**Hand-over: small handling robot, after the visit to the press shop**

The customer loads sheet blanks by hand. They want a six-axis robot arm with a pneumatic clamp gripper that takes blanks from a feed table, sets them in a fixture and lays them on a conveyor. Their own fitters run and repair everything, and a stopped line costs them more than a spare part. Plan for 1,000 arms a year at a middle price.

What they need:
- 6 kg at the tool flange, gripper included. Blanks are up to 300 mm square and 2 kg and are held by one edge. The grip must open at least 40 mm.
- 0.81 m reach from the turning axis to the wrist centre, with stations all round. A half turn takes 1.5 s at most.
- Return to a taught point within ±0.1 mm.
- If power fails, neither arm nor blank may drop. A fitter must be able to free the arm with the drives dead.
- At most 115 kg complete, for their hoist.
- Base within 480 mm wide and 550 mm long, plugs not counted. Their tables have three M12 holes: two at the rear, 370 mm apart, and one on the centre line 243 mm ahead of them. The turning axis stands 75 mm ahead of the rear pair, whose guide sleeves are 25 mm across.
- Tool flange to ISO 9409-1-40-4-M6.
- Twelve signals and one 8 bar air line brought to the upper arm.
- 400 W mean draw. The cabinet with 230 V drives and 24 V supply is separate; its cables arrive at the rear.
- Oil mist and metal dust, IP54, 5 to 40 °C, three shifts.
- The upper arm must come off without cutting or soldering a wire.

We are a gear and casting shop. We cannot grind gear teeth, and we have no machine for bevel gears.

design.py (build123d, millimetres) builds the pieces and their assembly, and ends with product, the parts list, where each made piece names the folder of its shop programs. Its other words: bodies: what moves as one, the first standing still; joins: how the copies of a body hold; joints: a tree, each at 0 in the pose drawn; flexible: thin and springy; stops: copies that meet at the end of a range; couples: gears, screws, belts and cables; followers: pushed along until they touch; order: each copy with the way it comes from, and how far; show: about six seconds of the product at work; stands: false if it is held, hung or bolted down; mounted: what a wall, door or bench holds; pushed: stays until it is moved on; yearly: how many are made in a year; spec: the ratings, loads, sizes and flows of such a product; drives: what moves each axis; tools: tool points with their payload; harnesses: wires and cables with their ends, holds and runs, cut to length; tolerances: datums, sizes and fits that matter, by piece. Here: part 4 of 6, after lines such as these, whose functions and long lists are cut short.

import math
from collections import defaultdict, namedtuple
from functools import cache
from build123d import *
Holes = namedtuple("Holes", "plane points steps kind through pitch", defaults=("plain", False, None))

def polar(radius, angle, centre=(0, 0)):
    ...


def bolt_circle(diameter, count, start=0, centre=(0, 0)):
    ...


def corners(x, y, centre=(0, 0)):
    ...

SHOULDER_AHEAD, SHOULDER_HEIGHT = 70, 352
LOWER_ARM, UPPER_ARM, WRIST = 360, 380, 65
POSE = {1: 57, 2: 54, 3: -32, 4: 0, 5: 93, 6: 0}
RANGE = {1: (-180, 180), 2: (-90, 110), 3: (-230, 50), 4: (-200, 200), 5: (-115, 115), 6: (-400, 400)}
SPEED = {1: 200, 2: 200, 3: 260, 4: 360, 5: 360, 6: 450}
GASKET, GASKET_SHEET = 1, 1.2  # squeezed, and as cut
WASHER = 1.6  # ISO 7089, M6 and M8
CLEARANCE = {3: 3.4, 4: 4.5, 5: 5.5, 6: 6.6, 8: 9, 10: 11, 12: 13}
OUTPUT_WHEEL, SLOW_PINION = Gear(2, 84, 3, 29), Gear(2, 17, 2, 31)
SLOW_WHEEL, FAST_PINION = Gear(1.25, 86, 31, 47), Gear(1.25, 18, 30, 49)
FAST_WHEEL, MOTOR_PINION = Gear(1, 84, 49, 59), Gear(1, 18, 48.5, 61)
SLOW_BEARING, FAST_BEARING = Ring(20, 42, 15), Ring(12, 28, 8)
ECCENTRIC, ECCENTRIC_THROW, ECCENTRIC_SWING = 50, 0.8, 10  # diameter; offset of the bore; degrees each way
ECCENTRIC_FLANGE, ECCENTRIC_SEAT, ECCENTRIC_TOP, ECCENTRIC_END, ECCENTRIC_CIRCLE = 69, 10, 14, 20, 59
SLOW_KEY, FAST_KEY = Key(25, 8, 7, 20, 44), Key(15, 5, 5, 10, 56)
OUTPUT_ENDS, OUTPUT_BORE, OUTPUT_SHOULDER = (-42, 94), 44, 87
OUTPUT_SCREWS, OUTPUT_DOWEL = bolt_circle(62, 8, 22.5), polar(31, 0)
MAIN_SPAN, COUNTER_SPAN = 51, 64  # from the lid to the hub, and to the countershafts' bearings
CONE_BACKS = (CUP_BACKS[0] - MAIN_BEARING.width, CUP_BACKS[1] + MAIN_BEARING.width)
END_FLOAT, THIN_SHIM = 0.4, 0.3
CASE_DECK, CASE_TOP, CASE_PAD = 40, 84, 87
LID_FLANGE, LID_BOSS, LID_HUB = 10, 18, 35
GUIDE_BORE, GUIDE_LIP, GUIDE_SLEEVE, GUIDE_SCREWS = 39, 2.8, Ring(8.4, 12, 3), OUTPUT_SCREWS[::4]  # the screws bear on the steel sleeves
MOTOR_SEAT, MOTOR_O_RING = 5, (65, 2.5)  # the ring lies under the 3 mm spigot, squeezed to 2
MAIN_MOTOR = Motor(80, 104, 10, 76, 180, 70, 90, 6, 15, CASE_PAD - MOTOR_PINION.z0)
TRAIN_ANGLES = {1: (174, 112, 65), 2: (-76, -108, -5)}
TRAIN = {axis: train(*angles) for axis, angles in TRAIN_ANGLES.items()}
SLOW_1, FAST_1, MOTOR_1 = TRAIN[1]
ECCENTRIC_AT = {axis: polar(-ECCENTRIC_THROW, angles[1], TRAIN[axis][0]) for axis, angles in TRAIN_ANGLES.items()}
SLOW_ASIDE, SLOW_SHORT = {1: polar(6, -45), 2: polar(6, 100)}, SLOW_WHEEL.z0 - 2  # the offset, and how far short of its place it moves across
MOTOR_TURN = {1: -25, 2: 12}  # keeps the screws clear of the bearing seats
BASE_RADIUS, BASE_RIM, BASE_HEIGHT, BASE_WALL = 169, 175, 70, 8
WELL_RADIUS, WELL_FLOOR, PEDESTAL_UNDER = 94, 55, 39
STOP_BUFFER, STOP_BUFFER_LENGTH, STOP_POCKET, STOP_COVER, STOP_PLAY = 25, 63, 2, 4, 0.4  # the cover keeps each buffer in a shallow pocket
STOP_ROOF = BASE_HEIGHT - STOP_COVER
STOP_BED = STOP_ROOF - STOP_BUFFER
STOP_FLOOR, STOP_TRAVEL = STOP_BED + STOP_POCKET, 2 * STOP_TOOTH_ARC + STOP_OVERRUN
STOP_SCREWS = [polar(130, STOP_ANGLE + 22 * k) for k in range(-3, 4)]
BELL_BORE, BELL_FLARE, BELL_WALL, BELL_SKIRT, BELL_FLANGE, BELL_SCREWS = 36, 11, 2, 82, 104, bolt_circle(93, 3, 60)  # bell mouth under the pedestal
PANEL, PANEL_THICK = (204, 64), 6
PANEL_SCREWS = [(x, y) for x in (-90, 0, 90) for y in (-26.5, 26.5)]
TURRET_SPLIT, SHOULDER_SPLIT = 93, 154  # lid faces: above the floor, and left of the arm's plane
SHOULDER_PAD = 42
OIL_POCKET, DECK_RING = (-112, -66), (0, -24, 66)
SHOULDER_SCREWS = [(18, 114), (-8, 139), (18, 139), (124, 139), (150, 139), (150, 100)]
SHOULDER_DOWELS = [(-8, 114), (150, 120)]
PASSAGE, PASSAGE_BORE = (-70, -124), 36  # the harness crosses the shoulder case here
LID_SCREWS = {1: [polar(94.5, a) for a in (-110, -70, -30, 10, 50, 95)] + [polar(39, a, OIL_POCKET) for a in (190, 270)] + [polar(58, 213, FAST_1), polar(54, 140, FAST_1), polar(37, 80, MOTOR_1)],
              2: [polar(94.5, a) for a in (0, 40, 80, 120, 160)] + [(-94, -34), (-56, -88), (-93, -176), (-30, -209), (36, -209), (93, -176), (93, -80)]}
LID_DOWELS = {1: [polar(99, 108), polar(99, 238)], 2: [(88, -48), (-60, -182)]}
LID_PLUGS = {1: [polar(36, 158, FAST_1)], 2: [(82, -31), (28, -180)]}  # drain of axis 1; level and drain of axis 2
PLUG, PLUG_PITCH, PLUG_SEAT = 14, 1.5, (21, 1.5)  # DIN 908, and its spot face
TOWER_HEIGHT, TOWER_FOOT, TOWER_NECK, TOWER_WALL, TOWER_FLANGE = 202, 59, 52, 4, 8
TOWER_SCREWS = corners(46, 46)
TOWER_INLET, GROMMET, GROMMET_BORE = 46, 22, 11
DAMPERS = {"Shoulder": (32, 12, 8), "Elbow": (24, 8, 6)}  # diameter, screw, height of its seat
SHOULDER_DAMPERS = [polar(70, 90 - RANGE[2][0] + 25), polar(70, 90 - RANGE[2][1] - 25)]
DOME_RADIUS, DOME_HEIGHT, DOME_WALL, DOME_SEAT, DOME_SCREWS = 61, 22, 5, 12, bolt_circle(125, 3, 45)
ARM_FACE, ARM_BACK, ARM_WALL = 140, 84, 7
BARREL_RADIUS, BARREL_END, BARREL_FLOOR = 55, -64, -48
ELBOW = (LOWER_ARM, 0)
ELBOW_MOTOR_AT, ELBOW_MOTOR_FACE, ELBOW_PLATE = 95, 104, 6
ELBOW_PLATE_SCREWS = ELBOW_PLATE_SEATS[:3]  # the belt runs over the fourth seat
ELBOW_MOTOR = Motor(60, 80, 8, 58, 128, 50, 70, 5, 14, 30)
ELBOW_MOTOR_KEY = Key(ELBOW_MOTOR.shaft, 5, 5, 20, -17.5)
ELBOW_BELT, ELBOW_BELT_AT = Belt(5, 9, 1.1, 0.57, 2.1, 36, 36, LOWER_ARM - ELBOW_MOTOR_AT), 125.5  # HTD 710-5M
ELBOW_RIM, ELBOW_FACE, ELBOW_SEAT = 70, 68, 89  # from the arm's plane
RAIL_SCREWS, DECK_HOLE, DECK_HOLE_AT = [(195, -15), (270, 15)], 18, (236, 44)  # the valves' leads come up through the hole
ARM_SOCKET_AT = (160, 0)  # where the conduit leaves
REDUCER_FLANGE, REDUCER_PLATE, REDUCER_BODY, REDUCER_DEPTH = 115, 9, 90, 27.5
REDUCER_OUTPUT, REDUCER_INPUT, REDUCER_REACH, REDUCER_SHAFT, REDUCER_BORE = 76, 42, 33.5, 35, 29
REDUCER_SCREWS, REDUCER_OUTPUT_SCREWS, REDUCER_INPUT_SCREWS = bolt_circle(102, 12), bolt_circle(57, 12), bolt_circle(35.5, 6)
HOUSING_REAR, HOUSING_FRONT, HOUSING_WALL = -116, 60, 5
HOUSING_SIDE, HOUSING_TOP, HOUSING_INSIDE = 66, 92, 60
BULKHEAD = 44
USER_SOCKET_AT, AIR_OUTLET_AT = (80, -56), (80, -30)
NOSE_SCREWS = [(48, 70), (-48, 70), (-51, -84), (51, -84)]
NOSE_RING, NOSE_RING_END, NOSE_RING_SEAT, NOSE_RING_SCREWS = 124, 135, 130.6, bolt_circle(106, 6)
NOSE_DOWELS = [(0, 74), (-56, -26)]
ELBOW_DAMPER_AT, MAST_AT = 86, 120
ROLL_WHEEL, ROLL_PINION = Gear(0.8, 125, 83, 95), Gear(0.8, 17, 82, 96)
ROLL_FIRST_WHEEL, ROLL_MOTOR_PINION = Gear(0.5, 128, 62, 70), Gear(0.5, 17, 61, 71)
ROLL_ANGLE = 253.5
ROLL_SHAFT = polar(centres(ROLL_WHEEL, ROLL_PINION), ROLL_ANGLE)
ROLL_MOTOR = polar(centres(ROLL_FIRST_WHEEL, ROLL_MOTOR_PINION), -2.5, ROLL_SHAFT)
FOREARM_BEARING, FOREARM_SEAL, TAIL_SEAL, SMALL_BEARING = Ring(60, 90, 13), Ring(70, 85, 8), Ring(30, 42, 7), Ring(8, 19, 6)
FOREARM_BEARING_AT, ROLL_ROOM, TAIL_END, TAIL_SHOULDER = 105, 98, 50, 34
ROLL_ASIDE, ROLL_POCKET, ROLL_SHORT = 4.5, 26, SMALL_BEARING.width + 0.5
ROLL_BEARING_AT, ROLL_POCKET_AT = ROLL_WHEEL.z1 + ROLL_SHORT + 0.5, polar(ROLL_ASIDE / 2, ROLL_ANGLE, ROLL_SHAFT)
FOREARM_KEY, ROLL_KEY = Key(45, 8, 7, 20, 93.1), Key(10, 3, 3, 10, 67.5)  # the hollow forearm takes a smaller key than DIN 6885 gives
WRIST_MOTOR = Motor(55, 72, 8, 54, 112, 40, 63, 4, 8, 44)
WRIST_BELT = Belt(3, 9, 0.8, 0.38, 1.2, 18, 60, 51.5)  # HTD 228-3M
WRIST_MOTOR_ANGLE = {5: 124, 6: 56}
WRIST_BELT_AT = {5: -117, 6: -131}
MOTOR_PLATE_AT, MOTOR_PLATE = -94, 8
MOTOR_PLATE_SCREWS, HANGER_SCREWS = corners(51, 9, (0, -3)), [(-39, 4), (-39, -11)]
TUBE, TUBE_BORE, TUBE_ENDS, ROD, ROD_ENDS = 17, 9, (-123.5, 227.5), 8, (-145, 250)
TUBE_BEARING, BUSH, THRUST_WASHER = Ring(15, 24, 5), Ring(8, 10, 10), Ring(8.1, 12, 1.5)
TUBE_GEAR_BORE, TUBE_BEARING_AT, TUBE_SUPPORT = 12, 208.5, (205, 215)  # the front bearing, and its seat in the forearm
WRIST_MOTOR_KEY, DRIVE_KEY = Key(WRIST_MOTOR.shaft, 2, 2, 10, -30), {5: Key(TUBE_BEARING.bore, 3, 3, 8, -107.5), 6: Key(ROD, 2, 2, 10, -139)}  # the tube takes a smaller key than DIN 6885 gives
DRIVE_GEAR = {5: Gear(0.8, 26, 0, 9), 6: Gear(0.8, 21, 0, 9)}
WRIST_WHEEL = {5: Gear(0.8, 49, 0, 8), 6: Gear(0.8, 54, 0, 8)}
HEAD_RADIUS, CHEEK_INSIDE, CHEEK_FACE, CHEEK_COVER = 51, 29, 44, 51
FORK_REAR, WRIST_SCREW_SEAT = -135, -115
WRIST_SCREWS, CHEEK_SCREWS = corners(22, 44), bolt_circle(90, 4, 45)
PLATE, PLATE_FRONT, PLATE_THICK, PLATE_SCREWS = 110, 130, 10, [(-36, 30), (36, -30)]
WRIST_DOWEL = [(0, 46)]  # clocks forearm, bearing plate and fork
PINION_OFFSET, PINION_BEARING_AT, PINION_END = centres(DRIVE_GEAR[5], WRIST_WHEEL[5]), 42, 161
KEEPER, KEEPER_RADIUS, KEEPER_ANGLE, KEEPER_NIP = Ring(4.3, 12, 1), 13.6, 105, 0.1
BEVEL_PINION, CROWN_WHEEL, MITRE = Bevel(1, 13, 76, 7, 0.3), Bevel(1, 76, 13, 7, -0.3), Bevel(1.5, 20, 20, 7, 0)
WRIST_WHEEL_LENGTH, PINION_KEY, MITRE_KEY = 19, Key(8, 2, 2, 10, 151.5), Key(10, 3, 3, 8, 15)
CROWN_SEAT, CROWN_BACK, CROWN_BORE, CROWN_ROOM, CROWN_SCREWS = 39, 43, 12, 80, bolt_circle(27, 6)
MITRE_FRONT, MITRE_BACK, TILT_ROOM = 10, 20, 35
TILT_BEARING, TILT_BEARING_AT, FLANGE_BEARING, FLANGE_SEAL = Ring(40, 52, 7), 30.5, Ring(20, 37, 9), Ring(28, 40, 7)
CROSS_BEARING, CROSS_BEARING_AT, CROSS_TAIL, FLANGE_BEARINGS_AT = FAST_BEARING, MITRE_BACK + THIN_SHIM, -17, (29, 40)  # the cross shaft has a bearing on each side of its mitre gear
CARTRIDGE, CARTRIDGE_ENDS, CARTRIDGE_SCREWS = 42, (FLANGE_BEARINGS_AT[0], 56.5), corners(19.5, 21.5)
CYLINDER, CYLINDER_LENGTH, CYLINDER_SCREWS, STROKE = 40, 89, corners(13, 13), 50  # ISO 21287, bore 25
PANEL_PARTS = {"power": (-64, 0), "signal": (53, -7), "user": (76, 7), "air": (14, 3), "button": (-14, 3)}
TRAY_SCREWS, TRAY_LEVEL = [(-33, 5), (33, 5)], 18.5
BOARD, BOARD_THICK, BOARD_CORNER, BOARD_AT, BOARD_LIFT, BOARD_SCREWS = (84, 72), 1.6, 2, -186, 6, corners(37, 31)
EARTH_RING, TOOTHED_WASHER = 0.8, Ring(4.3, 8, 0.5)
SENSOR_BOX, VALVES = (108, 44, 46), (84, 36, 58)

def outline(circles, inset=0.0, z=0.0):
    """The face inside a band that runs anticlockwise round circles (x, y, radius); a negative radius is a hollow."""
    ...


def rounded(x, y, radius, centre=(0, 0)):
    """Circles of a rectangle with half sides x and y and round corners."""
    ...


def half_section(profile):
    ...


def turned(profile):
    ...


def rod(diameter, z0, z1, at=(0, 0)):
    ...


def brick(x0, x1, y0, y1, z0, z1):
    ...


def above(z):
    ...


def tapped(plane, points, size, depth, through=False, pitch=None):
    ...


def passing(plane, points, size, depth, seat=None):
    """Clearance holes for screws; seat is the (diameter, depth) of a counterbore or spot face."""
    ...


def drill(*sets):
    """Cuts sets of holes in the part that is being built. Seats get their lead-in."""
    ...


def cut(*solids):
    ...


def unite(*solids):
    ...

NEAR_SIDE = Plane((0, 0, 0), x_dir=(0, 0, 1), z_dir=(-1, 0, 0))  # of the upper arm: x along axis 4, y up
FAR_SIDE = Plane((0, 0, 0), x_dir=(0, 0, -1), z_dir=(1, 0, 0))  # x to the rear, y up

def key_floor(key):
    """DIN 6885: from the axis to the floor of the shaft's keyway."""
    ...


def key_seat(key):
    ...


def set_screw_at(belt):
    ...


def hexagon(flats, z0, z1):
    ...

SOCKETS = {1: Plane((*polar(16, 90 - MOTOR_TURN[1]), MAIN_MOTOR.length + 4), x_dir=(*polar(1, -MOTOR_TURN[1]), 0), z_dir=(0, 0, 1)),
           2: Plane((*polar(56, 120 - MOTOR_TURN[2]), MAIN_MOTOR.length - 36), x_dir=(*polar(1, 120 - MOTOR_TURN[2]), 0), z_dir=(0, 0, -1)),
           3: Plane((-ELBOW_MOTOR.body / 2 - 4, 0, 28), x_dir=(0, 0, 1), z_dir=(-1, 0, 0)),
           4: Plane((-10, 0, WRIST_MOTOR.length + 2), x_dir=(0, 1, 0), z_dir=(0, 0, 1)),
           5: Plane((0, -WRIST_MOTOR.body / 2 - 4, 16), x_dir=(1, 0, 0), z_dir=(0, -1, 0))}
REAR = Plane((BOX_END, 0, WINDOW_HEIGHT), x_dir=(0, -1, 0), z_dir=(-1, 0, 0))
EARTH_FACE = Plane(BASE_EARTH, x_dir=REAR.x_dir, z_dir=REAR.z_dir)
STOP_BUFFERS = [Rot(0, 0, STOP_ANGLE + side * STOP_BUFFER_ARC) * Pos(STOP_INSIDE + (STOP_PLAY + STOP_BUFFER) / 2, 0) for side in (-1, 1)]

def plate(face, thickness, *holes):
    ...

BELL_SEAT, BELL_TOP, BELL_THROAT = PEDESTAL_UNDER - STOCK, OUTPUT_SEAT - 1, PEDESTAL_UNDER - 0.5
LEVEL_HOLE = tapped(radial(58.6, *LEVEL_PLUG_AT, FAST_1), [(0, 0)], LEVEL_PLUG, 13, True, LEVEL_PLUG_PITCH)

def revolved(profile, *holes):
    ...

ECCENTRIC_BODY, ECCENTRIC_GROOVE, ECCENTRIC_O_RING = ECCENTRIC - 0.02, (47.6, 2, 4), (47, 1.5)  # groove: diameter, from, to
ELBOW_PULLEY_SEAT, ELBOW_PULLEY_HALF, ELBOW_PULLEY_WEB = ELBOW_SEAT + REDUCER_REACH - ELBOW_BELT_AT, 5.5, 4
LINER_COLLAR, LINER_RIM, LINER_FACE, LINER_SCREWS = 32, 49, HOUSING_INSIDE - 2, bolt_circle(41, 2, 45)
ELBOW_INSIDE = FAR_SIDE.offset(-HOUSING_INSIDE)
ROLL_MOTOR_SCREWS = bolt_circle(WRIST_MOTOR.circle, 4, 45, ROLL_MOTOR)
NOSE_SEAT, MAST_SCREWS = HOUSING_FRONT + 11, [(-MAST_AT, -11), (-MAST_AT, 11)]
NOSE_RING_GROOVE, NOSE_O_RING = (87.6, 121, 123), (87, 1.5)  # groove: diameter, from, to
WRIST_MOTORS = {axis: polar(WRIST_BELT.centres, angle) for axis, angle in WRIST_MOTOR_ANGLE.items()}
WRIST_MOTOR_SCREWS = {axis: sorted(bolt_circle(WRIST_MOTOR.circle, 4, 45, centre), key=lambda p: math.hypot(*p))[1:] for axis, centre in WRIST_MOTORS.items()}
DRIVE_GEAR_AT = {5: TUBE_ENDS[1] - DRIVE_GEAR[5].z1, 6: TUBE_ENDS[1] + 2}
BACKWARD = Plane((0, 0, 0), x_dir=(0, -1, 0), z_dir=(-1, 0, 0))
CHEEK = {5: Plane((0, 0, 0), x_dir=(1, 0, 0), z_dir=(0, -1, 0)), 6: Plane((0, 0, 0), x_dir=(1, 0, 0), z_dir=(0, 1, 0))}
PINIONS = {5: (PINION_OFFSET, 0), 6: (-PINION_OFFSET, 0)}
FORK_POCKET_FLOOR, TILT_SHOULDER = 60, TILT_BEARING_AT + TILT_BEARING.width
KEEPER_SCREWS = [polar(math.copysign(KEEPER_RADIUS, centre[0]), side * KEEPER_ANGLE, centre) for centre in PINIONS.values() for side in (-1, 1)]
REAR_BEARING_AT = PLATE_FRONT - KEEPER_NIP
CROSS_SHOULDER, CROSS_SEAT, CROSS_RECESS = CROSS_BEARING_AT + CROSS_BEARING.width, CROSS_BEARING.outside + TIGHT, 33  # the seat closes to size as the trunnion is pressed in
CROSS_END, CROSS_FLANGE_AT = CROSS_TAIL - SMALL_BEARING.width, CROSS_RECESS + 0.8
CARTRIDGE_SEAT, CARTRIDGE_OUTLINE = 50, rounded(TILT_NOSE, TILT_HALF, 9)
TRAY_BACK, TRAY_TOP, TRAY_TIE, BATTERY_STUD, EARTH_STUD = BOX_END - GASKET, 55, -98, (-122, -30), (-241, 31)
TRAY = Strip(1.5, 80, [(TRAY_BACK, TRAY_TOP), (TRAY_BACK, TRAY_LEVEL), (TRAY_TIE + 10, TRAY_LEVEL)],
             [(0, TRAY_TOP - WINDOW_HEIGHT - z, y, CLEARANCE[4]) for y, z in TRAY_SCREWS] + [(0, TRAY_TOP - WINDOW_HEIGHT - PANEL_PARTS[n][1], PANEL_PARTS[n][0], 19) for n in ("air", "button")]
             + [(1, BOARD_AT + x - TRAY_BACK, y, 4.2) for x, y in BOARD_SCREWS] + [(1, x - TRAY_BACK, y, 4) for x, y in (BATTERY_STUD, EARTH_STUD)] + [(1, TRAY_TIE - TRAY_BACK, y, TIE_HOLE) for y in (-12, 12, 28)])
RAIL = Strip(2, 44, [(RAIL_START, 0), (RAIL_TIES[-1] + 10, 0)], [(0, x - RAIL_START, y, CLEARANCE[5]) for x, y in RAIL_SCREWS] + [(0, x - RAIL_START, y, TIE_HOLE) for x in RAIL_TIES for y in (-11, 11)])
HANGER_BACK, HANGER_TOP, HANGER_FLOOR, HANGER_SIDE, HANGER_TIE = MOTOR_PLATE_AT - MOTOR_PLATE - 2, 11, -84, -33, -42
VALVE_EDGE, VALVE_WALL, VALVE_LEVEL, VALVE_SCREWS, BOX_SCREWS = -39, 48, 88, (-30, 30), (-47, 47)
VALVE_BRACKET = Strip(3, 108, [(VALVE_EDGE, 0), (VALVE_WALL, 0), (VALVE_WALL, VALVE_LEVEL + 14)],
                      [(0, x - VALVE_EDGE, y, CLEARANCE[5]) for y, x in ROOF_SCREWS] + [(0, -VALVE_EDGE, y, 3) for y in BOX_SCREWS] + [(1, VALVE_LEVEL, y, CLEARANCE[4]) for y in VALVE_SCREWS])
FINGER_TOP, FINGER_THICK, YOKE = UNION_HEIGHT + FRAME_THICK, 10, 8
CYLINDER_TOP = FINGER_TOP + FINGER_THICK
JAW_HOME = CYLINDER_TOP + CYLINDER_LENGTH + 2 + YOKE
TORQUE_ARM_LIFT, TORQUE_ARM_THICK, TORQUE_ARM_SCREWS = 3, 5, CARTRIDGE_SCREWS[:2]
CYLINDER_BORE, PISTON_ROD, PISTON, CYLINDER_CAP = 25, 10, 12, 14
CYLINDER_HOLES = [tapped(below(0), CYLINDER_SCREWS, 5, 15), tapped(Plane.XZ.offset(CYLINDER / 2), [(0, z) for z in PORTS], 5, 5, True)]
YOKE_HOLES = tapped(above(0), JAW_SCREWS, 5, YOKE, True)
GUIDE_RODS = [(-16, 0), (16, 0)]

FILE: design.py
def make_cylinder_body():
    with BuildPart() as part:
        with BuildSketch():
            RectangleRounded(CYLINDER, CYLINDER, 5)
            with Locations(*corners(11, CYLINDER / 2)):
                Rectangle(4, 6, mode=Mode.SUBTRACT)  # sensor slots
        extrude(amount=CYLINDER_LENGTH)
        cut(rod(CYLINDER_BORE, CYLINDER_CAP, CYLINDER_CAP + STROKE + PISTON + 1), rod(PISTON_ROD + 0.06, CYLINDER_CAP, CYLINDER_LENGTH), *[rod(4.06, 24, CYLINDER_LENGTH, p) for p in GUIDE_RODS])
        drill(*CYLINDER_HOLES)
    return part.part


def make_cylinder_rod():
    """With its piston, guide rods and yoke, whose face is z = 0."""
    piston = CYLINDER_TOP + CYLINDER_CAP - JAW_HOME
    with BuildPart() as part:
        extrude(outline(rounded(CYLINDER / 2, CYLINDER / 2 - 3, 5)), amount=YOKE, dir=(0, 0, -1))
        unite(rod(PISTON_ROD, piston, -YOKE), rod(CYLINDER_BORE - 0.06, piston, piston + PISTON), *[rod(4, -YOKE - STROKE - 14, -YOKE, p) for p in GUIDE_RODS])
        drill(YOKE_HOLES)
    return part.part


ELBOW_MOUTH = (15, 10)


def make_throttle_elbow():
    with BuildPart() as part:
        unite(rod(5, -4, 0), hexagon(8, 0, 4), rod(9, 4, 16), rod(5, 16, 22), Plane.YZ * rod(9, 0, ELBOW_MOUTH[0], (0, ELBOW_MOUTH[1])))
    return part.part


# ================================================================ electrics and air
def make_measurement_board():
    return plate(outline(rounded(BOARD[0] / 2, BOARD[1] / 2, BOARD_CORNER)), BOARD_THICK, Holes(above(BOARD_THICK), BOARD_SCREWS, [(3.2, BOARD_THICK)]))


def make_panel_socket(thread, behind, ahead, mouth):
    """A socket, hose coupling or button that screws into a wall from outside."""
    with BuildPart() as part:
        revolve(half_section([(0, -behind), (thread, -behind, 0.8), (thread, ahead, 0.8), (mouth, ahead), (mouth, ahead - min(9.2, ahead - 5)), (0, ahead - min(9.2, ahead - 5))]))
        add(hexagon(thread + 3, 0, 4))
        if mouth > 10:
            add(rod(mouth - 3, 0, ahead - 0.5))  # contact insert, or the button's cap
    return part.part


def make_nut(size, flats, height):
    with BuildPart() as part:
        add(hexagon(flats, 0, height))
        Hole(size / 2)
    return part.part


def clip_centre(bundle):
    return bundle / 2 + 8, 0, bundle / 2 + 1.5


def make_p_clip(bundle, screw):
    x, _, z = clip_centre(bundle)
    with BuildPart() as part:
        unite(brick(-6, x, -6, 6, 0, 2), Plane.XZ * rod(bundle + 2.9, -6, 6, (x, z)))
        cut(Plane.XZ * rod(bundle, -6, 6, (x, z)), rod(CLEARANCE[screw], 0, 2))
    return part.part


def make_grommet():
    """Slit. It closes on a motor's sleeved lead; its bore is drawn open"""
    return revolved([(GROMMET_BORE, -10, 1.5), (GROMMET, -10), (GROMMET + 1.6, -8.3), (GROMMET, -8.3), (GROMMET, 0), (GROMMET + 5, 0), (GROMMET + 5, 3, 1), (GROMMET_BORE, 3, 1.5)])


def make_passage_grommet():
    """Slit, so that it goes round the harness. It closes on the cables; its bore is drawn open"""
    return revolved([(19, -12, 2), (PASSAGE_BORE, -12, 1), (PASSAGE_BORE, -9), (PASSAGE_BORE + 2.4, -6), (PASSAGE_BORE, -3), (PASSAGE_BORE, 7), (19, 7, 2)])


def make_sensor_box():
    length, width, height = SENSOR_BOX
    with BuildPart() as part:
        Box(length, width, height, align=(Align.CENTER, Align.CENTER, Align.MIN))
        fillet(part.edges().group_by(Axis.Z)[-1] + part.edges().filter_by(Axis.Z), 3)
        for x in (-22, 14):
            add(Plane.XZ.offset(width / 2) * Pos(x, height / 2 + 2) * turned([(0, 0), (17, 0), (17, 13, 2), (0, 13)]))  # capped socket
        drill(passing(above(height), [(x, 0) for x in BOX_SCREWS], 3, height, (7, height - 17)))
    return part.part


VALVE_HOLES = tapped(Plane.XZ.offset(0).rotated((0, 0, 180)), [(x, 0) for x in VALVE_SCREWS], 4, 8)
VALVE_OUTLETS = [(VALVES[0] / 2 + 8, y, 0) for y in (-25, -11)]
VALVE_INLET, VALVE_SOCKET = (-VALVES[0] / 2 - 8, -14, -16), (-VALVES[0] / 2 - 8, -18, 12)


def make_valve_terminal():
    """Shut-off valve, clamp valve and regulator on a manifold, whose back is y = 0."""
    length, depth, height = VALVES
    with BuildPart() as part:
        add(brick(-length / 2, length / 2, -depth + 4, 0, -height / 2, height / 2))
        for z in (-17, 0, 17):
            unite(brick(-length / 2 + 4, length / 2 - 6, -depth - 8, 0, z - 7.5, z + 7.5), brick(-length / 2 + 4, -12, -depth - 16, 0, z - 7.5, z + 7.5))
        unite(*[Plane.YZ * rod(10, 0, x, (y, z)) for x, y, z in VALVE_OUTLETS], *[Plane.YZ * rod(14, x, 0, (y, z)) for x, y, z in (VALVE_INLET, VALVE_SOCKET)])
        drill(VALVE_HOLES)
    return part.part


CONDUIT_MOUTH, CONDUIT_OUTLET = 30, (0, 17, 12)


def make_conduit_elbow():
    """Takes the conduit along axis 3, and leads its cable upward."""
    with BuildPart() as part:
        unite(rod(8, -8, 0), rod(24, 0, CONDUIT_MOUTH), Plane.XZ * rod(12, -CONDUIT_OUTLET[1], 0, (0, CONDUIT_OUTLET[2])))
    return part.part


def forward(place):
    """The same place with its z along the former x, and y up."""
    return place * Plane.YZ.location


FLIP = Rot(180, 0, 0)
BASE = Rot(0, 0, -POSE[1])
CASE = {1: Pos(0, 0, TURRET_SPLIT), 2: Pos(SHOULDER_AHEAD, SHOULDER_SPLIT, SHOULDER_HEIGHT) * Rot(90, 0, 0)}
SHOULDER = Pos(SHOULDER_AHEAD, 0, SHOULDER_HEIGHT) * Rot(0, POSE[2] - 90, 0)
LOWER = SHOULDER * Rot(90, 0, 0)
ARM_FRAME = SHOULDER * Pos(LOWER_ARM, 0, 0) * Rot(0, POSE[3] + 90, 0)
UPPER = forward(ARM_FRAME)
FOREARM = UPPER * Rot(0, 0, POSE[4])
FORK = ARM_FRAME * Rot(POSE[4], 0, 0) * Pos(UPPER_ARM, 0, 0)
TILT = FORK * Rot(0, POSE[5], 0)
NOZZLE = TILT * Rot(0, 90, 0)
SPINDLE = NOZZLE * Rot(0, 0, 180 + POSE[6])
TOOL = SPINDLE * Pos(0, 0, WRIST)
PANEL_FACE = BASE * REAR.location * Pos(0, 0, GASKET + PANEL_THICK)
TOWER = CASE[1] * Pos(*MOTOR_1, CASE_PAD)
FAR_FACE = UPPER * FAR_SIDE.location * Pos(0, 0, ELBOW_FACE)
VALVE_FRAME = ARM_FRAME * Pos(0, VALVE_WALL - VALVE_BRACKET.thick, HOUSING_TOP + VALVE_LEVEL)


def point(place, *local):
    return [round(v, 3) for v in (place * Pos(*local or (0, 0, 0))).position]


def way(place, *local):
    return [round(v, 6) for v in (place * Pos(*local or (0, 0, 1))).position - place.position]


def meshed(place, gear, mate_place, mate, contact=None):
    """Turns a gear about its axis until its teeth stand in its mate's gaps."""
    def bearing(at, target):
        local = (at.inverse() * Pos(target)).position
        return math.degrees(math.atan2(local.Y, local.X))

    own, other = bearing(place, contact or mate_place.position), bearing(mate_place, contact or place.position)
    return place * Rot(0, 0, (own + (180 + other * mate.teeth) / gear.teeth) % (360 / gear.teeth))


def bevel_meshed(place, gear, mate_place, mate):
    return meshed(place, gear, mate_place, mate, place.position + Vector(way(place)) * mate.teeth + Vector(way(mate_place)) * gear.teeth)


# ================================================================ where each copy goes, in the order of assembly
places, bodies, joins, joints, couples, drives = defaultdict(list), defaultdict(list, base=[]), [], [], [], []
order = []
benches = [order]
SOCKET_AT = {}


def copy(piece, body, place):
    places[piece].append(place)
    bodies[body].append(f"{piece}-{len(places[piece])}")
    return bodies[body][-1]


def step(names, place, travel):
    """They come along the place's z, from above it if the travel is positive."""
    benches[-1].append({"put": names, "from": way(place, 0, 0, math.copysign(1, travel)), "travel": abs(travel)})


def put(piece, body, place, travel, along=None, **join):
    name = copy(piece, body, place)
    step([name], along or place, travel)
    joins.extend([name, other, kind] for kind, other in join.items())
    return name


def put_all(piece, body, place, points, z, travel):
    names = [copy(piece, body, place * Pos(x, y, z) * (FLIP if travel < 0 else Pos())) for x, y in points]
    step(names, place, travel)
    return names


def bench(name):
    """What follows is built aside."""
    benches[-1].append({"group": name, "steps": []})
    benches.append(benches[-1][-1]["steps"])


def fit(place, travel):
    """Puts in what was built aside."""
    benches.pop()
    step(["@" + benches[-1][-1]["group"]], place, travel)


def fit_past(place, travel, aside, short):
    """Brings in what was built aside off its axis, moves it across when it is `short` of its place, and pushes it home."""
    benches.pop()
    moves = [(0, 0, math.copysign(short, travel)), (*aside, 0), (0, 0, travel)]
    benches[-1].append({"put": ["@" + benches[-1][-1]["group"]], "path": [way(place, *move) for move in moves]})


# Round dowels, bushes, lip seals and clinch fasteners are sold oversize and are drawn at their nominal sizes
def put_bearing(kind, inner, outer, place, travel, shaft=None, seat=None):
    rings = [copy(f"{kind} inner ring", inner, place), copy(f"{kind} outer ring", outer, place)]
    step(rings, place, travel)
    joins.extend([ring, other, "press"] for ring, other in zip(rings, (shaft, seat)) if other)
    return rings


def put_key(piece, key, body, place, shaft):
    return put(piece, body, place * key_seat(key).location, 12, press=shaft)


def put_dowels(body, place, points, z, travel, seat, piece="Dowel", depth=8):
    joins.extend([name, seat, "press"] for name in put_all(piece, body, place, points, z - math.copysign(depth, travel), travel))


def put_diamond_pin(piece, body, place, at, fixed, z, travel, seat):
    """It bears across the line to the fixed point, and is relieved along it."""
    line = math.degrees(math.atan2(at[1] - fixed[1], at[0] - fixed[0]))
    put(piece, body, place * Pos(*at, z) * Rot(0, 0, line) * (FLIP if travel > 0 else Pos()), -abs(travel), press=seat)


def put_dowel_pair(body, place, points, z, travel, seat):
    put_dowels(body, place, points[:1], z, travel, seat)
    put_diamond_pin("Diamond dowel", body, place, points[1], points[0], z, travel, seat)


def put_dampers(kind, screw, body, place, points, z):
    put_all(f"{kind} damper", body, place, points, z, 20)
    put_all(screw, body, place, points, z + DAMPERS[kind][2], 30)


def hinge(name, on, place, moves=None):
    joints.append({"name": name, "type": "hinge", "on": on, "moves": moves or name, "at": point(place), "axis": way(place)})


def gear_stage(follows, drive, ratio, between, **more):
    couples.append({"follows": follows, "drive": drive, "ratio": ratio, "between": between, **more})


def put_motor(axis, stator, rotor, body, place, spin, socket, travel):
    names = [copy(stator, body, place), copy(rotor, f"rotor {axis}", spin)]
    step(names, place, travel)
    hinge(f"rotor {axis}", body, place)
    SOCKET_AT[axis] = place * SOCKETS[socket].location
    drives.append({"joint": f"axis {axis}", "by": names, "rated": TORQUE[axis][0], "peak": TORQUE[axis][1], "speed": SPEED[axis], "brake": True, **({"with": f"axis {axis - 1}"} if axis > 4 else {})})
    return names


# At the joints: rated and peak, N m. The controller limits each motor's current to the peak.
TORQUE = {1: (245, 560), 2: (245, 560), 3: (67, 157), 4: (22, 45), 5: (16, 30), 6: (8, 16)}
LINKS = ["base", "turret", "lower arm", "upper arm", "forearm", "tilt", "flange"]
CROSSWISE = Rot(-90, 0, 0)
for axis, place in enumerate([CASE[1], Pos(0, SHOULDER_SPLIT - MAIN_SPAN / 2, 0) * SHOULDER * CROSSWISE, Pos(0, -ELBOW_SEAT + 10, 0) * ARM_FRAME * CROSSWISE, UPPER * Pos(0, 0, ROLL_WHEEL.z0), FORK * CROSSWISE, NOZZLE * Pos(0, 0, 40)], 1):
    hinge(f"axis {axis}", LINKS[axis - 1], place, LINKS[axis])
    joints[-1]["range"] = [end - POSE[axis] for end in RANGE[axis]]


# The two gear cases and the nose are filled with oil. The wrist, and the upper bearings of axis 1, which stand above its oil, are packed with grease.
# Lids, nose, axis 4 motor, wrist, cable box and the covers that have no gasket are laid on flange sealant, which is not drawn
def put_eccentric(name, place):
    """A cap with its O-ring, and the shim and cup that slide in it."""
    bench(name)
    put("Eccentric cap", "turret", place, 30)
    put("Eccentric O-ring", "turret", place * Pos(0, 0, sum(ECCENTRIC_GROOVE[1:]) / 2), -10)
    put("Slow shaft shim", "turret", place * Pos(ECCENTRIC_THROW, 0, SLOW_BEARING.width), -25)
    put("Slow bearing cup", "turret", place * Pos(ECCENTRIC_THROW, 0), -25)
    fit(place, 40)
    put_all("Screw M4x12, thread lock", "turret", place, bolt_circle(ECCENTRIC_CIRCLE, 4), ECCENTRIC_TOP, 30)


def load_gear_case(axis, case, lid, output):
    """Shafts, bearings, lid and seals of axis 1 or 2. Gives the place of the motor's rotor."""
    frame, (slow, fast, motor) = CASE[axis], TRAIN[axis]
    wheel_at = frame * Rot(0, 0, -POSE[1] if axis == 1 else 90 - POSE[2])
    slow_at = meshed(frame * Pos(*slow), SLOW_PINION, wheel_at, OUTPUT_WHEEL)
    fast_at = meshed(frame * Pos(*fast), FAST_PINION, slow_at, SLOW_WHEEL)
    case = put(case, "turret", frame, 100)
    hubs = [Pos(0, 0, CONE_BACKS[0]) * FLIP, Pos(0, 0, CONE_BACKS[1])]  # each looks outward
    put("Taper bearing cup", "turret", frame * hubs[1] * FLIP, -50, press=case)
    for name, at, key in (("Fast", fast_at, FAST_KEY), ("Slow", slow_at, SLOW_KEY)):
        body = f"{name.lower()} shaft {axis}"
        bench(body)
        shaft = put(f"{name} shaft", body, at, 100)
        put_key(f"Key {key.width}x{key.length}", key, body, at, shaft)
        put(f"{name} wheel", body, at, 60, press=shaft)
        if name == "Fast":
            for journal in (Pos(0, 0, COUNTER_SPAN), FLIP):
                put_bearing("Bearing 6001", body, "turret", at * journal, 30, shaft)
            fit(frame, -110)
        else:
            put("Slow bearing cone", body, at * Pos(0, 0, COUNTER_SPAN), 30, press=shaft)
            fit_past(frame, -110, SLOW_ASIDE[axis], SLOW_SHORT)
        hinge(body, "turret", at)
    bench(f"output {axis}")
    shaft = put("Output wheel", output, wheel_at, 100)
    put_diamond_pin("Output dowel", output, wheel_at, OUTPUT_DOWEL, (0, 0), OUTPUT_ENDS[axis - 1], 30 if axis == 2 else -30, shaft)
    fit(frame, -140)
    put("Slow bearing cone", f"slow shaft {axis}", slow_at * FLIP, 45, press=f"Slow shaft-{axis}")
    put_dowel_pair("turret", frame, LID_DOWELS[axis], 0, -30, case)
    bench(f"lid {axis}")
    lid = put(lid, "turret", frame, 60)
    put("Taper bearing cup", "turret", frame * hubs[0] * FLIP, -50, press=lid)
    fit(frame, -70)
    put_all("Screw M6x20", "turret", frame, LID_SCREWS[axis], -LID_FLANGE, -40)
    for hub in hubs:
        put("Taper bearing cone", output, wheel_at * hub * FLIP, -50, press=shaft)
        put("Bearing nut, thread lock", output, wheel_at * hub, 30)
    eccentric = frame * Pos(*ECCENTRIC_AT[axis]) * Rot(0, 0, TRAIN_ANGLES[axis][1])
    put_eccentric(f"lid's cap {axis}", eccentric * FLIP)
    put_eccentric(f"case's cap {axis}", eccentric * Pos(0, 0, COUNTER_SPAN))
    put("Main seal", "turret", frame * Pos(0, 0, 1 - LID_HUB), -30, press=lid)
    put("Main seal", "turret", frame * Pos(0, 0, CASE_PAD - 1) * FLIP, -30, press=case)
    free_end = wheel_at * (Pos(0, 0, OUTPUT_ENDS[1]) if axis == 1 else Pos(0, 0, OUTPUT_ENDS[0]) * FLIP)
    put("Cable guide", output, free_end, 60)
    put_all("Guide sleeve", output, free_end, GUIDE_SCREWS, 0, 20)
    put_all("Guide screw, thread lock", output, free_end, GUIDE_SCREWS, GUIDE_SLEEVE.width, 25)
    gear_stage(f"slow shaft {axis}", f"axis {axis}", OUTPUT_WHEEL.teeth / SLOW_PINION.teeth, [f"Slow shaft-{axis}", shaft])
    gear_stage(f"fast shaft {axis}", f"slow shaft {axis}", -SLOW_WHEEL.teeth / FAST_PINION.teeth, [f"Fast shaft-{axis}", f"Slow wheel-{axis}"])
    gear_stage(f"rotor {axis}", f"fast shaft {axis}", -FAST_WHEEL.teeth / MOTOR_PINION.teeth, [f"Axis {axis} motor rotor-1", f"Fast wheel-{axis}"])
    return meshed(frame * Pos(*motor, CASE_PAD), MOTOR_PINION, fast_at, FAST_WHEEL)


CABLE_BOX = CASE[1] * Pos(0, 0, CASE_PAD)


def assemble_turret():
    put("Base", "base", BASE, 100)
    for place in STOP_BUFFERS:
        put("Stop buffer", "base", BASE * place * Pos(0, -STOP_BUFFER_LENGTH / 2, STOP_BED + STOP_BUFFER / 2) * CROSSWISE, 40, BASE)
    put("Stop slider", "stop slider", BASE * Pos(0, 0, STOP_FLOOR), 40)
    hinge("stop slider", "base", BASE * Pos(0, 0, STOP_FLOOR))
    joints[-1]["range"] = [-STOP_TRAVEL, STOP_TRAVEL]
    put("Stop cover", "base", BASE * Pos(0, 0, STOP_ROOF), 20)
    put_all("Stop cover screw, thread lock", "base", BASE, STOP_SCREWS, BASE_HEIGHT, 20)
    bench("turret")
    spin = {1: load_gear_case(1, "Turntable", "Turntable lid", "base")}
    put_dowel_pair("turret", CASE[1], SHOULDER_DOWELS, SHOULDER_PAD, 30, "Turntable-1")
    bench("shoulder")
    spin[2] = load_gear_case(2, "Shoulder case", "Shoulder lid", "lower arm")
    fit(CASE[1], 120)
    put_all("Screw M10x60", "turret", CASE[1], SHOULDER_SCREWS, 0, -80)
    put_all("Oil plug", "turret", CASE[1], LID_PLUGS[1], PLUG_SEAT[1] - LID_BOSS, -20)
    put("Level plug", "turret", CASE[1] * LEVEL_HOLE.plane.location, 20)
    fit(CASE[1], 100)
    put_all("Screw M8x30, thread lock", "base", BASE, OUTPUT_SCREWS, PEDESTAL_UNDER, -75)
    put("Bell mouth", "base", BASE, -60)
    put_all("Bell screw, thread lock", "base", BASE, BELL_SCREWS, BELL_SEAT - BELL_WALL, -50)
    for axis in (1, 2):
        seat = CASE[axis] * Pos(*TRAIN[axis][2], CASE_PAD) * Rot(0, 0, MOTOR_TURN[axis])
        put("Motor O-ring", "turret", seat * Pos(0, 0, 1 - MOTOR_SEAT), 20)
        put_motor(axis, f"Axis {axis} motor stator", f"Axis {axis} motor rotor", "turret", seat, spin[axis], axis, 80)
        put_all("Screw M6x20", "turret", seat, bolt_circle(MAIN_MOTOR.circle, 4, 45), MAIN_MOTOR.plate, 210)
    put_all("Oil plug", "turret", CASE[1], [OIL_POCKET], CASE_PAD, 20)
    put_all("Oil plug", "turret", CASE[2], LID_PLUGS[2], -LID_BOSS, -20)
    put_dampers("Shoulder", "Screw M12x25, thread lock", "turret", CASE[2], SHOULDER_DAMPERS, CASE_PAD)
    put("Motor tower", "turret", TOWER, 220)
    put_all("Screw M5x16", "turret", TOWER, TOWER_SCREWS, TOWER_FLANGE, 25)
    put("Cable box", "turret", CABLE_BOX, 25)
    put_all("Screw M4x20", "turret", CABLE_BOX, DOME_SCREWS, DOME_SEAT, 35)


def assemble_lower_arm():
    reducer, seat = LOWER * Pos(*ELBOW, ELBOW_SEAT), LOWER * Pos(ELBOW_MOTOR_AT, 0, ELBOW_MOTOR_FACE) * FLIP
    put("Lower arm", "lower arm", LOWER, 100)
    put_all("Washer M8", "lower arm", LOWER, OUTPUT_SCREWS, BARREL_FLOOR, 200)
    put_all("Screw M8x30, thread lock", "lower arm", LOWER, OUTPUT_SCREWS, BARREL_FLOOR + WASHER, 230)
    step([copy("Elbow reducer housing", "lower arm", reducer), copy("Elbow reducer output", "upper arm", reducer * Rot(0, 0, -90 - POSE[3])), copy("Elbow reducer input", "elbow input", reducer)], LOWER, -80)
    put_all("Screw M4x20", "lower arm", reducer, REDUCER_SCREWS, -REDUCER_PLATE, -40)
    hinge("elbow input", "lower arm", reducer)
    gear_stage("elbow input", "axis 3", 100, ["Elbow reducer input-1", "Elbow reducer output-1"], unit=True)
    put("Elbow pulley", "elbow input", LOWER * Pos(*ELBOW, ELBOW_BELT_AT), 40)
    put_all("Screw M3x8", "elbow input", reducer, REDUCER_INPUT_SCREWS, REDUCER_REACH + ELBOW_PULLEY_WEB, 30)
    bench("elbow motor")
    put("Elbow motor plate", "lower arm", LOWER * Pos(0, 0, ELBOW_MOTOR_FACE), 30)
    put_motor(3, "Axis 3 motor stator", "Axis 3 motor rotor", "lower arm", seat, seat, 3, 50)
    put_all("Screw M5x14", "lower arm", seat, bolt_circle(ELBOW_MOTOR.circle, 4, 45), ELBOW_MOTOR.plate, 25)
    put_key("Key 5x20", ELBOW_MOTOR_KEY, "rotor 3", seat, "Axis 3 motor rotor-1")
    put_pulley("Elbow motor pulley", "rotor 3", seat * Pos(0, 0, ELBOW_MOTOR_FACE - ELBOW_BELT_AT), -40, ELBOW_BELT, ELBOW_MOTOR_KEY)
    fit(LOWER, 190)
    put_all("Screw M5x16", "lower arm", LOWER, ELBOW_PLATE_SCREWS, ELBOW_MOTOR_FACE + ELBOW_PLATE, 50)
    put_belt("Elbow belt", "lower arm", LOWER * Pos(ELBOW_MOTOR_AT, 0, ELBOW_BELT_AT), "rotor 3", "elbow input", ["Elbow motor pulley-1", "Elbow pulley-1"])


def put_pulley(piece, body, place, travel, belt, key):
    pulley = put(piece, body, place, travel)
    put("Set screw, thread lock", body, place * Plane.YZ.offset(key_floor(key) + key.height + 4).location * Pos(0, set_screw_at(belt)), 14)
    return pulley


def put_belt(piece, body, place, follows, drive, between):
    name = copy(piece, body, place)
    benches[-1].append({"put": [name], "in_place": "wound"})  # an endless belt, slipped over its pulleys and tensioned at the motor
    couples.append({"follows": follows, "drive": drive, "between": between, "belt": name})


def assemble_upper_arm():
    housing = put("Upper housing", "upper arm", UPPER, 60, FAR_FACE)
    put_all("Screw M4x16, thread lock", "upper arm", UPPER * ELBOW_INSIDE.location, REDUCER_OUTPUT_SCREWS, 0, 150)
    put("Elbow liner", "upper arm", UPPER * NEAR_SIDE.location, -210)
    put_all("Liner screw, thread lock", "upper arm", UPPER * NEAR_SIDE.location, LINER_SCREWS, LINER_FACE, -150)
    shaft_at = meshed(UPPER * Pos(*ROLL_SHAFT), ROLL_PINION, FOREARM, ROLL_WHEEL)
    put_dowel_pair("upper arm", UPPER, NOSE_DOWELS, HOUSING_FRONT, 30, housing)
    put("Tail seal", "upper arm", UPPER * Pos(0, 0, HOUSING_FRONT - TAIL_SEAL.width - 1), 20, press=housing)
    bench("nose")
    nose = put("Nose", "upper arm", UPPER, 50)
    put_bearing("Forearm bearing", "forearm", "upper arm", FOREARM * Pos(0, 0, FOREARM_BEARING_AT), 40)
    bench("nose ring")
    ring = put("Nose ring", "upper arm", UPPER, 30)
    put("Nose O-ring", "upper arm", UPPER * Pos(0, 0, sum(NOSE_RING_GROOVE[1:]) / 2), -10)
    put("Forearm seal", "upper arm", UPPER * Pos(0, 0, NOSE_RING_END) * FLIP, -30, press=ring)
    fit(UPPER, 30)
    put_all("Screw M4x12, thread lock", "upper arm", UPPER, NOSE_RING_SCREWS, NOSE_RING_SEAT, 30)
    forearm = put("Forearm", "forearm", FOREARM, 100)
    bench("roll wheel")
    put("Roll wheel", "forearm", FOREARM, 40)
    put("Key 8x20", "forearm", FOREARM * key_seat(FOREARM_KEY).location, -40, FOREARM)
    fit(FOREARM, -80)
    put("Forearm nut, thread lock", "forearm", FOREARM * Pos(0, 0, ROLL_WHEEL.z0) * FLIP, 50)
    bench("roll shaft")
    shaft = put("Roll shaft", "roll shaft", shaft_at, 40)
    put_key("Key 3x10", ROLL_KEY, "roll shaft", shaft_at, shaft)
    put("Roll first wheel", "roll shaft", shaft_at, -40, press=shaft)
    put_bearing("Bearing 698", "roll shaft", "upper arm", shaft_at * Pos(0, 0, ROLL_BEARING_AT), 20, shaft, nose)
    put_bearing("Bearing 698", "roll shaft", "upper arm", shaft_at * Pos(0, 0, HOUSING_FRONT) * FLIP, 20, shaft, housing)
    fit_past(UPPER, -70, polar(ROLL_ASIDE, ROLL_ANGLE), ROLL_SHORT)
    fit(UPPER, 60)
    put_all("Screw M6x20", "upper arm", UPPER, NOSE_SCREWS, NOSE_SEAT, 60)
    seat = UPPER * Pos(*ROLL_MOTOR, BULKHEAD)
    put_motor(4, "Axis 4 motor stator", "Axis 4 motor rotor", "upper arm", seat * FLIP, meshed(seat, ROLL_MOTOR_PINION, shaft_at, ROLL_FIRST_WHEEL) * FLIP, 4, 200)
    put_all("Screw M4x16, thread lock", "upper arm", UPPER, ROLL_MOTOR_SCREWS, BULKHEAD - WRIST_MOTOR.plate, -180)  # the thread lock seals their holes to the oil
    hinge("roll shaft", "upper arm", shaft_at * Pos(0, 0, ROLL_PINION.z0))
    gear_stage("roll shaft", "axis 4", -ROLL_WHEEL.teeth / ROLL_PINION.teeth, [shaft, "Roll wheel-1"])
    gear_stage("rotor 4", "roll shaft", ROLL_FIRST_WHEEL.teeth / ROLL_MOTOR_PINION.teeth, ["Axis 4 motor rotor-1", "Roll first wheel-1"])
    put_all("Oil plug", "upper arm", UPPER * FAR_SIDE.location, [(-ELBOW_DAMPER_AT, 0)], HOUSING_SIDE + 1, 20)


# The wrist's gears, each turned into mesh from the flange back to the motors
CROSS_AT = bevel_meshed(TILT * CHEEK[6].location, MITRE, SPINDLE, MITRE)
CROWN_AT = {5: TILT * CHEEK[5].location * Pos(0, 0, PINION_OFFSET), 6: CROSS_AT * Pos(0, 0, PINION_OFFSET)}
PINION_AT = {axis: bevel_meshed(FORK * BACKWARD.location * Pos(*PINIONS[axis]), BEVEL_PINION, CROWN_AT[axis], CROWN_WHEEL) for axis in (5, 6)}
DRIVE_AT = {axis: meshed(FOREARM * Pos(0, 0, DRIVE_GEAR_AT[axis]), DRIVE_GEAR[axis], PINION_AT[axis] * FLIP, WRIST_WHEEL[axis]) for axis in (5, 6)}
SHAFTS = UPPER * Rot(0, 0, -90)

def assemble_wrist_drives():
    plate_at = UPPER * Pos(0, 0, MOTOR_PLATE_AT)
    bench("wrist drives")
    plate_name = put("Wrist motor plate", "upper arm", plate_at, 30)
    put("Cable hanger", "upper arm", ARM_FRAME * Pos(0, HANGER_SIDE, 0), -100, UPPER)
    put_all("Screw M4x10, thread lock", "upper arm", UPPER, HANGER_SCREWS, HANGER_BACK, -50)
    bench("coaxial shafts")
    tube = put("Drive tube", "drive 5", SHAFTS, 30)
    put("Bush", "drive 5", SHAFTS * Pos(0, 0, TUBE_ENDS[0]), -20, press=tube)
    put("Bush", "drive 5", SHAFTS * Pos(0, 0, TUBE_ENDS[1] - BUSH.width), 20, press=tube)
    put_bearing("Bearing 6802", "drive 5", "forearm", SHAFTS * Pos(0, 0, TUBE_BEARING_AT), 30, tube)
    put("Tube gear", "drive 5", DRIVE_AT[5], 20, press=tube)
    put_bearing("Bearing 6802", "drive 5", "upper arm", plate_at * FLIP, 45, tube, plate_name)
    drive_rod = put("Drive rod", "drive 6", SHAFTS, 400)
    put("Thrust washer", "drive 6", DRIVE_AT[6] * FLIP, -35)
    put("Rod gear", "drive 6", DRIVE_AT[6], 35, press=drive_rod)
    fit(UPPER, 80)
    for axis, side in ((5, FLIP), (6, Pos())):  # so both hubs lie over the same keyway
        seat = plate_at * Pos(*WRIST_MOTORS[axis])
        spin, travel = seat * Rot(0, 0, 90), 50 if axis == 5 else -50
        _, rotor = put_motor(axis, "Wrist motor stator", "Wrist motor rotor", "upper arm", seat, spin, 5, 60)
        put_all("Screw M4x16, thread lock", "upper arm", plate_at, WRIST_MOTOR_SCREWS[axis], -MOTOR_PLATE, -30)
        put_key("Key 2x10", WRIST_MOTOR_KEY, f"rotor {axis}", spin, rotor)
        put_pulley("Wrist motor pulley", f"rotor {axis}", spin * Pos(0, 0, WRIST_BELT_AT[axis] - MOTOR_PLATE_AT) * side, travel, WRIST_BELT, WRIST_MOTOR_KEY)
    for axis, side, pulley, key, shaft in ((5, Pos(), "Tube pulley", "Key 3x8", tube), (6, FLIP, "Rod pulley", "Key 2x10", drive_rod)):
        put_key(key, DRIVE_KEY[axis], f"drive {axis}", SHAFTS, shaft)
        large = put_pulley(pulley, f"drive {axis}", SHAFTS * Pos(0, 0, WRIST_BELT_AT[axis]) * side, -50 if axis == 5 else 50, WRIST_BELT, DRIVE_KEY[axis])
        put_belt("Wrist belt", "upper arm", UPPER * Pos(0, 0, WRIST_BELT_AT[axis]) * Rot(0, 0, WRIST_MOTOR_ANGLE[axis]), f"rotor {axis}", f"drive {axis}", [f"Wrist motor pulley-{axis - 4}", large])
        hinge(f"drive {axis}", "forearm", DRIVE_AT[axis])
    fit(UPPER, -400)
    put_all("Screw M5x16", "upper arm", plate_at, MOTOR_PLATE_SCREWS, -MOTOR_PLATE, -50)


def assemble_wrist():
    rear = FORK * BACKWARD.location
    put("Thrust washer", "drive 6", DRIVE_AT[6] * Pos(0, 0, DRIVE_GEAR[6].z1), 25)  # tube and rod float 0.5 between their two bearings
    bench("wrist")
    fork = put("Wrist fork", "forearm", FORK, 50)
    for axis in (5, 6):
        body, at = f"pinion {axis}", PINION_AT[axis]
        bench(body)
        pinion = put("Bevel pinion", body, at, 50)
        put("Needle bearing", "forearm", at * Pos(0, 0, PINION_BEARING_AT), 140, press=fork)
        put("Pinion shim", body, at * Pos(0, 0, REAR_BEARING_AT - THIN_SHIM), 50)
        fit(rear, 130)
        hinge(body, "forearm", at * Pos(0, 0, PINION_BEARING_AT))
    bench("bearing plate")
    plate_name = put("Bearing plate", "forearm", rear * Pos(0, 0, PLATE_FRONT), 30)
    put_dowels("forearm", rear, WRIST_DOWEL, PLATE_FRONT + PLATE_THICK, 25, plate_name, "Wrist dowel", PLATE_THICK + 5)
    for axis in (5, 6):
        put_bearing("Bearing 698", f"pinion {axis}", "forearm", PINION_AT[axis] * Pos(0, 0, REAR_BEARING_AT), -20)
    put_all("Keeper washer", "forearm", rear, KEEPER_SCREWS, REAR_BEARING_AT, -15)
    put_all("Screw M4x10, thread lock", "forearm", rear, KEEPER_SCREWS, REAR_BEARING_AT - KEEPER.width, -20)
    put_bearing("Bearing 698", "drive 6", "forearm", rear * Pos(0, 0, PLATE_FRONT + PLATE_THICK - SMALL_BEARING.width), 20, "Drive rod-1", plate_name)
    fit(rear, 50)
    put_all("Screw M4x16, thread lock", "forearm", rear, PLATE_SCREWS, PLATE_FRONT + PLATE_THICK, 30)
    for axis in (5, 6):
        body, at, pinion = f"pinion {axis}", PINION_AT[axis], f"Bevel pinion-{axis - 4}"
        put("Pinion spacer", body, at, 45)
        put_key("Key 2x10", PINION_KEY, body, at, pinion)
        spur = put("Tilt wheel" if axis == 5 else "Turn wheel", body, at * (Pos(0, 0, PINION_END) * FLIP if axis == 5 else Pos(0, 0, PINION_END - WRIST_WHEEL_LENGTH)), 35, rear)
        put("Washer M6", body, at * Pos(0, 0, PINION_END), 20)
        put("Pinion nut, thread lock", body, at * Pos(0, 0, PINION_END + WASHER), 20)
        gear_stage(f"drive {axis}", body, WRIST_WHEEL[axis].teeth / DRIVE_GEAR[axis].teeth, ["Tube gear-1" if axis == 5 else "Rod gear-1", spur])
    near, far = TILT * CHEEK[5].location, TILT * CHEEK[6].location
    put_bearing("Tilt bearing", "tilt", "forearm", near * Pos(0, 0, TILT_BEARING_AT), 30, seat=fork)
    put_bearing("Tilt bearing", "tilt", "forearm", far * Pos(0, 0, TILT_BEARING_AT), 30, seat=fork)
    housing = put("Tilt housing", "tilt", TILT, 100, FOREARM)
    for side in (near, far):  # these set the bearings' play and the first crown wheel's mesh
        put("Trunnion shim", "tilt", side * Pos(0, 0, TILT_SHOULDER), 20)
    put("Tilt trunnion", "tilt", near, 40)
    put("Crown wheel", "tilt", CROWN_AT[5], 30)
    put_all("Screw M4x25", "tilt", near, CROWN_SCREWS, CROWN_BACK, 40)
    bench("cross shaft")
    trunnion = put("Hollow trunnion", "tilt", far, 30, press=housing)
    put_bearing("Bearing 6001", "cross shaft", "tilt", CROSS_AT * Pos(0, 0, CROSS_BEARING_AT), -20, "Cross shaft-1", trunnion)
    put("Cross shaft shim", "cross shaft", CROSS_AT * Pos(0, 0, CROSS_SHOULDER), 20)  # sets the second crown wheel's mesh
    shaft = put("Cross shaft", "cross shaft", CROSS_AT, 70)
    put("Mitre shim", "cross shaft", CROSS_AT * Pos(0, 0, MITRE_BACK), -50)
    put_key("Key 3x8", MITRE_KEY, "cross shaft", CROSS_AT, shaft)
    put("Mitre gear", "cross shaft", CROSS_AT, -50, press=shaft)
    put_bearing("Bearing 698", "cross shaft", "tilt", CROSS_AT * Pos(0, 0, CROSS_END), -20, shaft)
    fit(far, 80)
    put("Crown wheel", "cross shaft", CROWN_AT[6], 30)
    put_all("Screw M4x8", "cross shaft", CROSS_AT, CROWN_SCREWS, CROWN_BACK, 20)
    bench("cartridge")
    cartridge = put("Flange cartridge", "tilt", NOZZLE, 30)
    put_bearing("Flange bearing", "flange", "tilt", SPINDLE * Pos(0, 0, FLANGE_BEARINGS_AT[0]), -20, "Tool flange-1", cartridge)  # back to back
    put("Flange spacer", "flange", SPINDLE * Pos(0, 0, FLANGE_BEARINGS_AT[0] + FLANGE_BEARING.width), 30)
    put_bearing("Flange bearing", "flange", "tilt", SPINDLE * Pos(0, 0, FLANGE_BEARINGS_AT[1]), 30, "Tool flange-1", cartridge)
    put("Flange seal", "tilt", NOZZLE * Pos(0, 0, CARTRIDGE_ENDS[1]) * FLIP, -20, press=cartridge)
    flange = put("Tool flange", "flange", SPINDLE, 60)
    put("Flange nut, thread lock", "flange", SPINDLE * Pos(0, 0, FLANGE_BEARINGS_AT[0]) * FLIP, 30)
    put("Mitre shim", "flange", SPINDLE * Pos(0, 0, MITRE_BACK), -20)
    put_key("Key 3x8", MITRE_KEY, "flange", SPINDLE, flange)
    put("Mitre gear", "flange", SPINDLE, -20, press=flange)
    fit(NOZZLE, 60)
    put_all("Screw M3x12", "tilt", NOZZLE, CARTRIDGE_SCREWS[2:], CARTRIDGE_SEAT, 30)
    put_all("Spacer", "tilt", NOZZLE, TORQUE_ARM_SCREWS, CARTRIDGE_SEAT, 30)
    put("Torque arm", "tilt", NOZZLE * Pos(0, 0, CARTRIDGE_SEAT + TORQUE_ARM_LIFT), 30)
    put_all("Screw M3x20, thread lock", "tilt", NOZZLE, TORQUE_ARM_SCREWS, CARTRIDGE_SEAT + TORQUE_ARM_LIFT + TORQUE_ARM_THICK, 30)
    for cheek in CHEEK.values():
        put("Cheek cover", "forearm", FORK * cheek.location, 20)
        put_all("Cheek screw", "forearm", FORK * cheek.location, CHEEK_SCREWS, CHEEK_COVER, 20)
    fit(FOREARM, 60)
    for x, y in WRIST_SCREWS:  # laid into their flutes, then driven home
        screw = copy("Screw M5x35", "forearm", FOREARM * Pos(x, y, UPPER_ARM + WRIST_SCREW_SEAT))
        order.append({"put": [screw], "path": [way(FOREARM, 0, 0, 37), way(FOREARM, 0, y, 0)]})
    # Axis 5 carries the cross shaft round, so pinion 6 follows axes 5 and 6 together, and both wrist motors also turn with axis 4; each couple names one drive
    hinge("cross shaft", "tilt", CROSS_AT * Pos(0, 0, CROSS_SHOULDER))
    bevel = CROWN_WHEEL.teeth / BEVEL_PINION.teeth
    gear_stage("pinion 5", "axis 5", bevel, ["Bevel pinion-1", "Crown wheel-1"])
    gear_stage("cross shaft", "axis 6", -1, ["Mitre gear-1", "Mitre gear-2"])
    gear_stage("pinion 6", "cross shaft", -bevel, ["Bevel pinion-2", "Crown wheel-2"])


BATTERY, BATTERY_CLIP = (14.5, 50), BASE * Pos(*BATTERY_STUD, TRAY_LEVEL + TRAY.thick) * Rot(0, 0, -90)
EARTH = BASE * Pos(*EARTH_STUD, TRAY_LEVEL + TRAY.thick)
BASE_BOND = BASE * EARTH_FACE.location
BOARD_PLACE = BASE * Pos(BOARD_AT, 0, TRAY_LEVEL + BOARD_LIFT)
ARM_OUTLET = LOWER * Pos(*ARM_SOCKET_AT, ARM_BACK - 1) * FLIP


def fit_electrics():
    put("Toothed washer", "base", BASE_BOND, 50)  # under the earth wire's ring, where it bites into the iron
    put("Button screw", "base", BASE_BOND * Pos(0, 0, TOOTHED_WASHER.width + EARTH_RING), 50)
    bench("connector plate")
    put("Connector plate", "base", PANEL_FACE * Pos(0, 0, -PANEL_THICK), 30)
    put("Plate gasket", "base", PANEL_FACE * Pos(0, 0, -PANEL_THICK - GASKET), -30)
    bench("tray")
    tray = put("Board tray", "base", BASE, 30)
    joins.extend([name, tray, "press"] for name in put_all("Standoff", "base", BOARD_PLACE, BOARD_SCREWS, -BOARD_LIFT, 15))
    for place in (BATTERY_CLIP, EARTH):
        put("Stud", "base", place * Pos(0, 0, -TRAY.thick), -15, press=tray)
    fit(PANEL_FACE, -30)
    put_all("Button screw", "base", PANEL_FACE, TRAY_SCREWS, -PANEL_THICK - TRAY.thick, -20)
    put("Measurement board", "base", BOARD_PLACE, 50)
    put_all("Screw M3x6", "base", BOARD_PLACE, BOARD_SCREWS, BOARD_THICK, 20)
    put("Battery clip", "base", BATTERY_CLIP, 20)
    put("Battery", "base", BATTERY_CLIP * Pos(*clip_centre(BATTERY[0])) * CROSSWISE * Pos(0, 0, -20), 40, clamp="Battery clip-1")
    put("Nut", "base", BATTERY_CLIP * Pos(0, 0, 2), 20)
    for name, piece in (("power", "Power socket"), ("signal", "Signal socket"), ("user", "User inlet"), ("air", "Air coupling"), ("button", "Brake release button")):
        put(piece, "base", PANEL_FACE * Pos(*PANEL_PARTS[name]), 40)
    put("Toothed washer", "base", EARTH * Pos(0, 0, EARTH_RING), 20)  # on the earth wire's ring
    put("Nut", "base", EARTH * Pos(0, 0, EARTH_RING + TOOTHED_WASHER.width), 20)
    fit(PANEL_FACE, 200)
    put_all("Screw M5x16", "base", PANEL_FACE, PANEL_SCREWS, 0, 30)
    put("Cable rail", "lower arm", LOWER * Pos(0, 0, ARM_FACE), 20)
    put_all("Screw M5x10, thread lock", "lower arm", LOWER, RAIL_SCREWS, ARM_FACE + RAIL.thick, 25)
    put("User socket", "upper arm", FAR_FACE * Pos(*USER_SOCKET_AT), 30)
    put("Air coupling", "upper arm", FAR_FACE * Pos(*AIR_OUTLET_AT), 30)
    put("Conduit gland", "lower arm", ARM_OUTLET, 30)
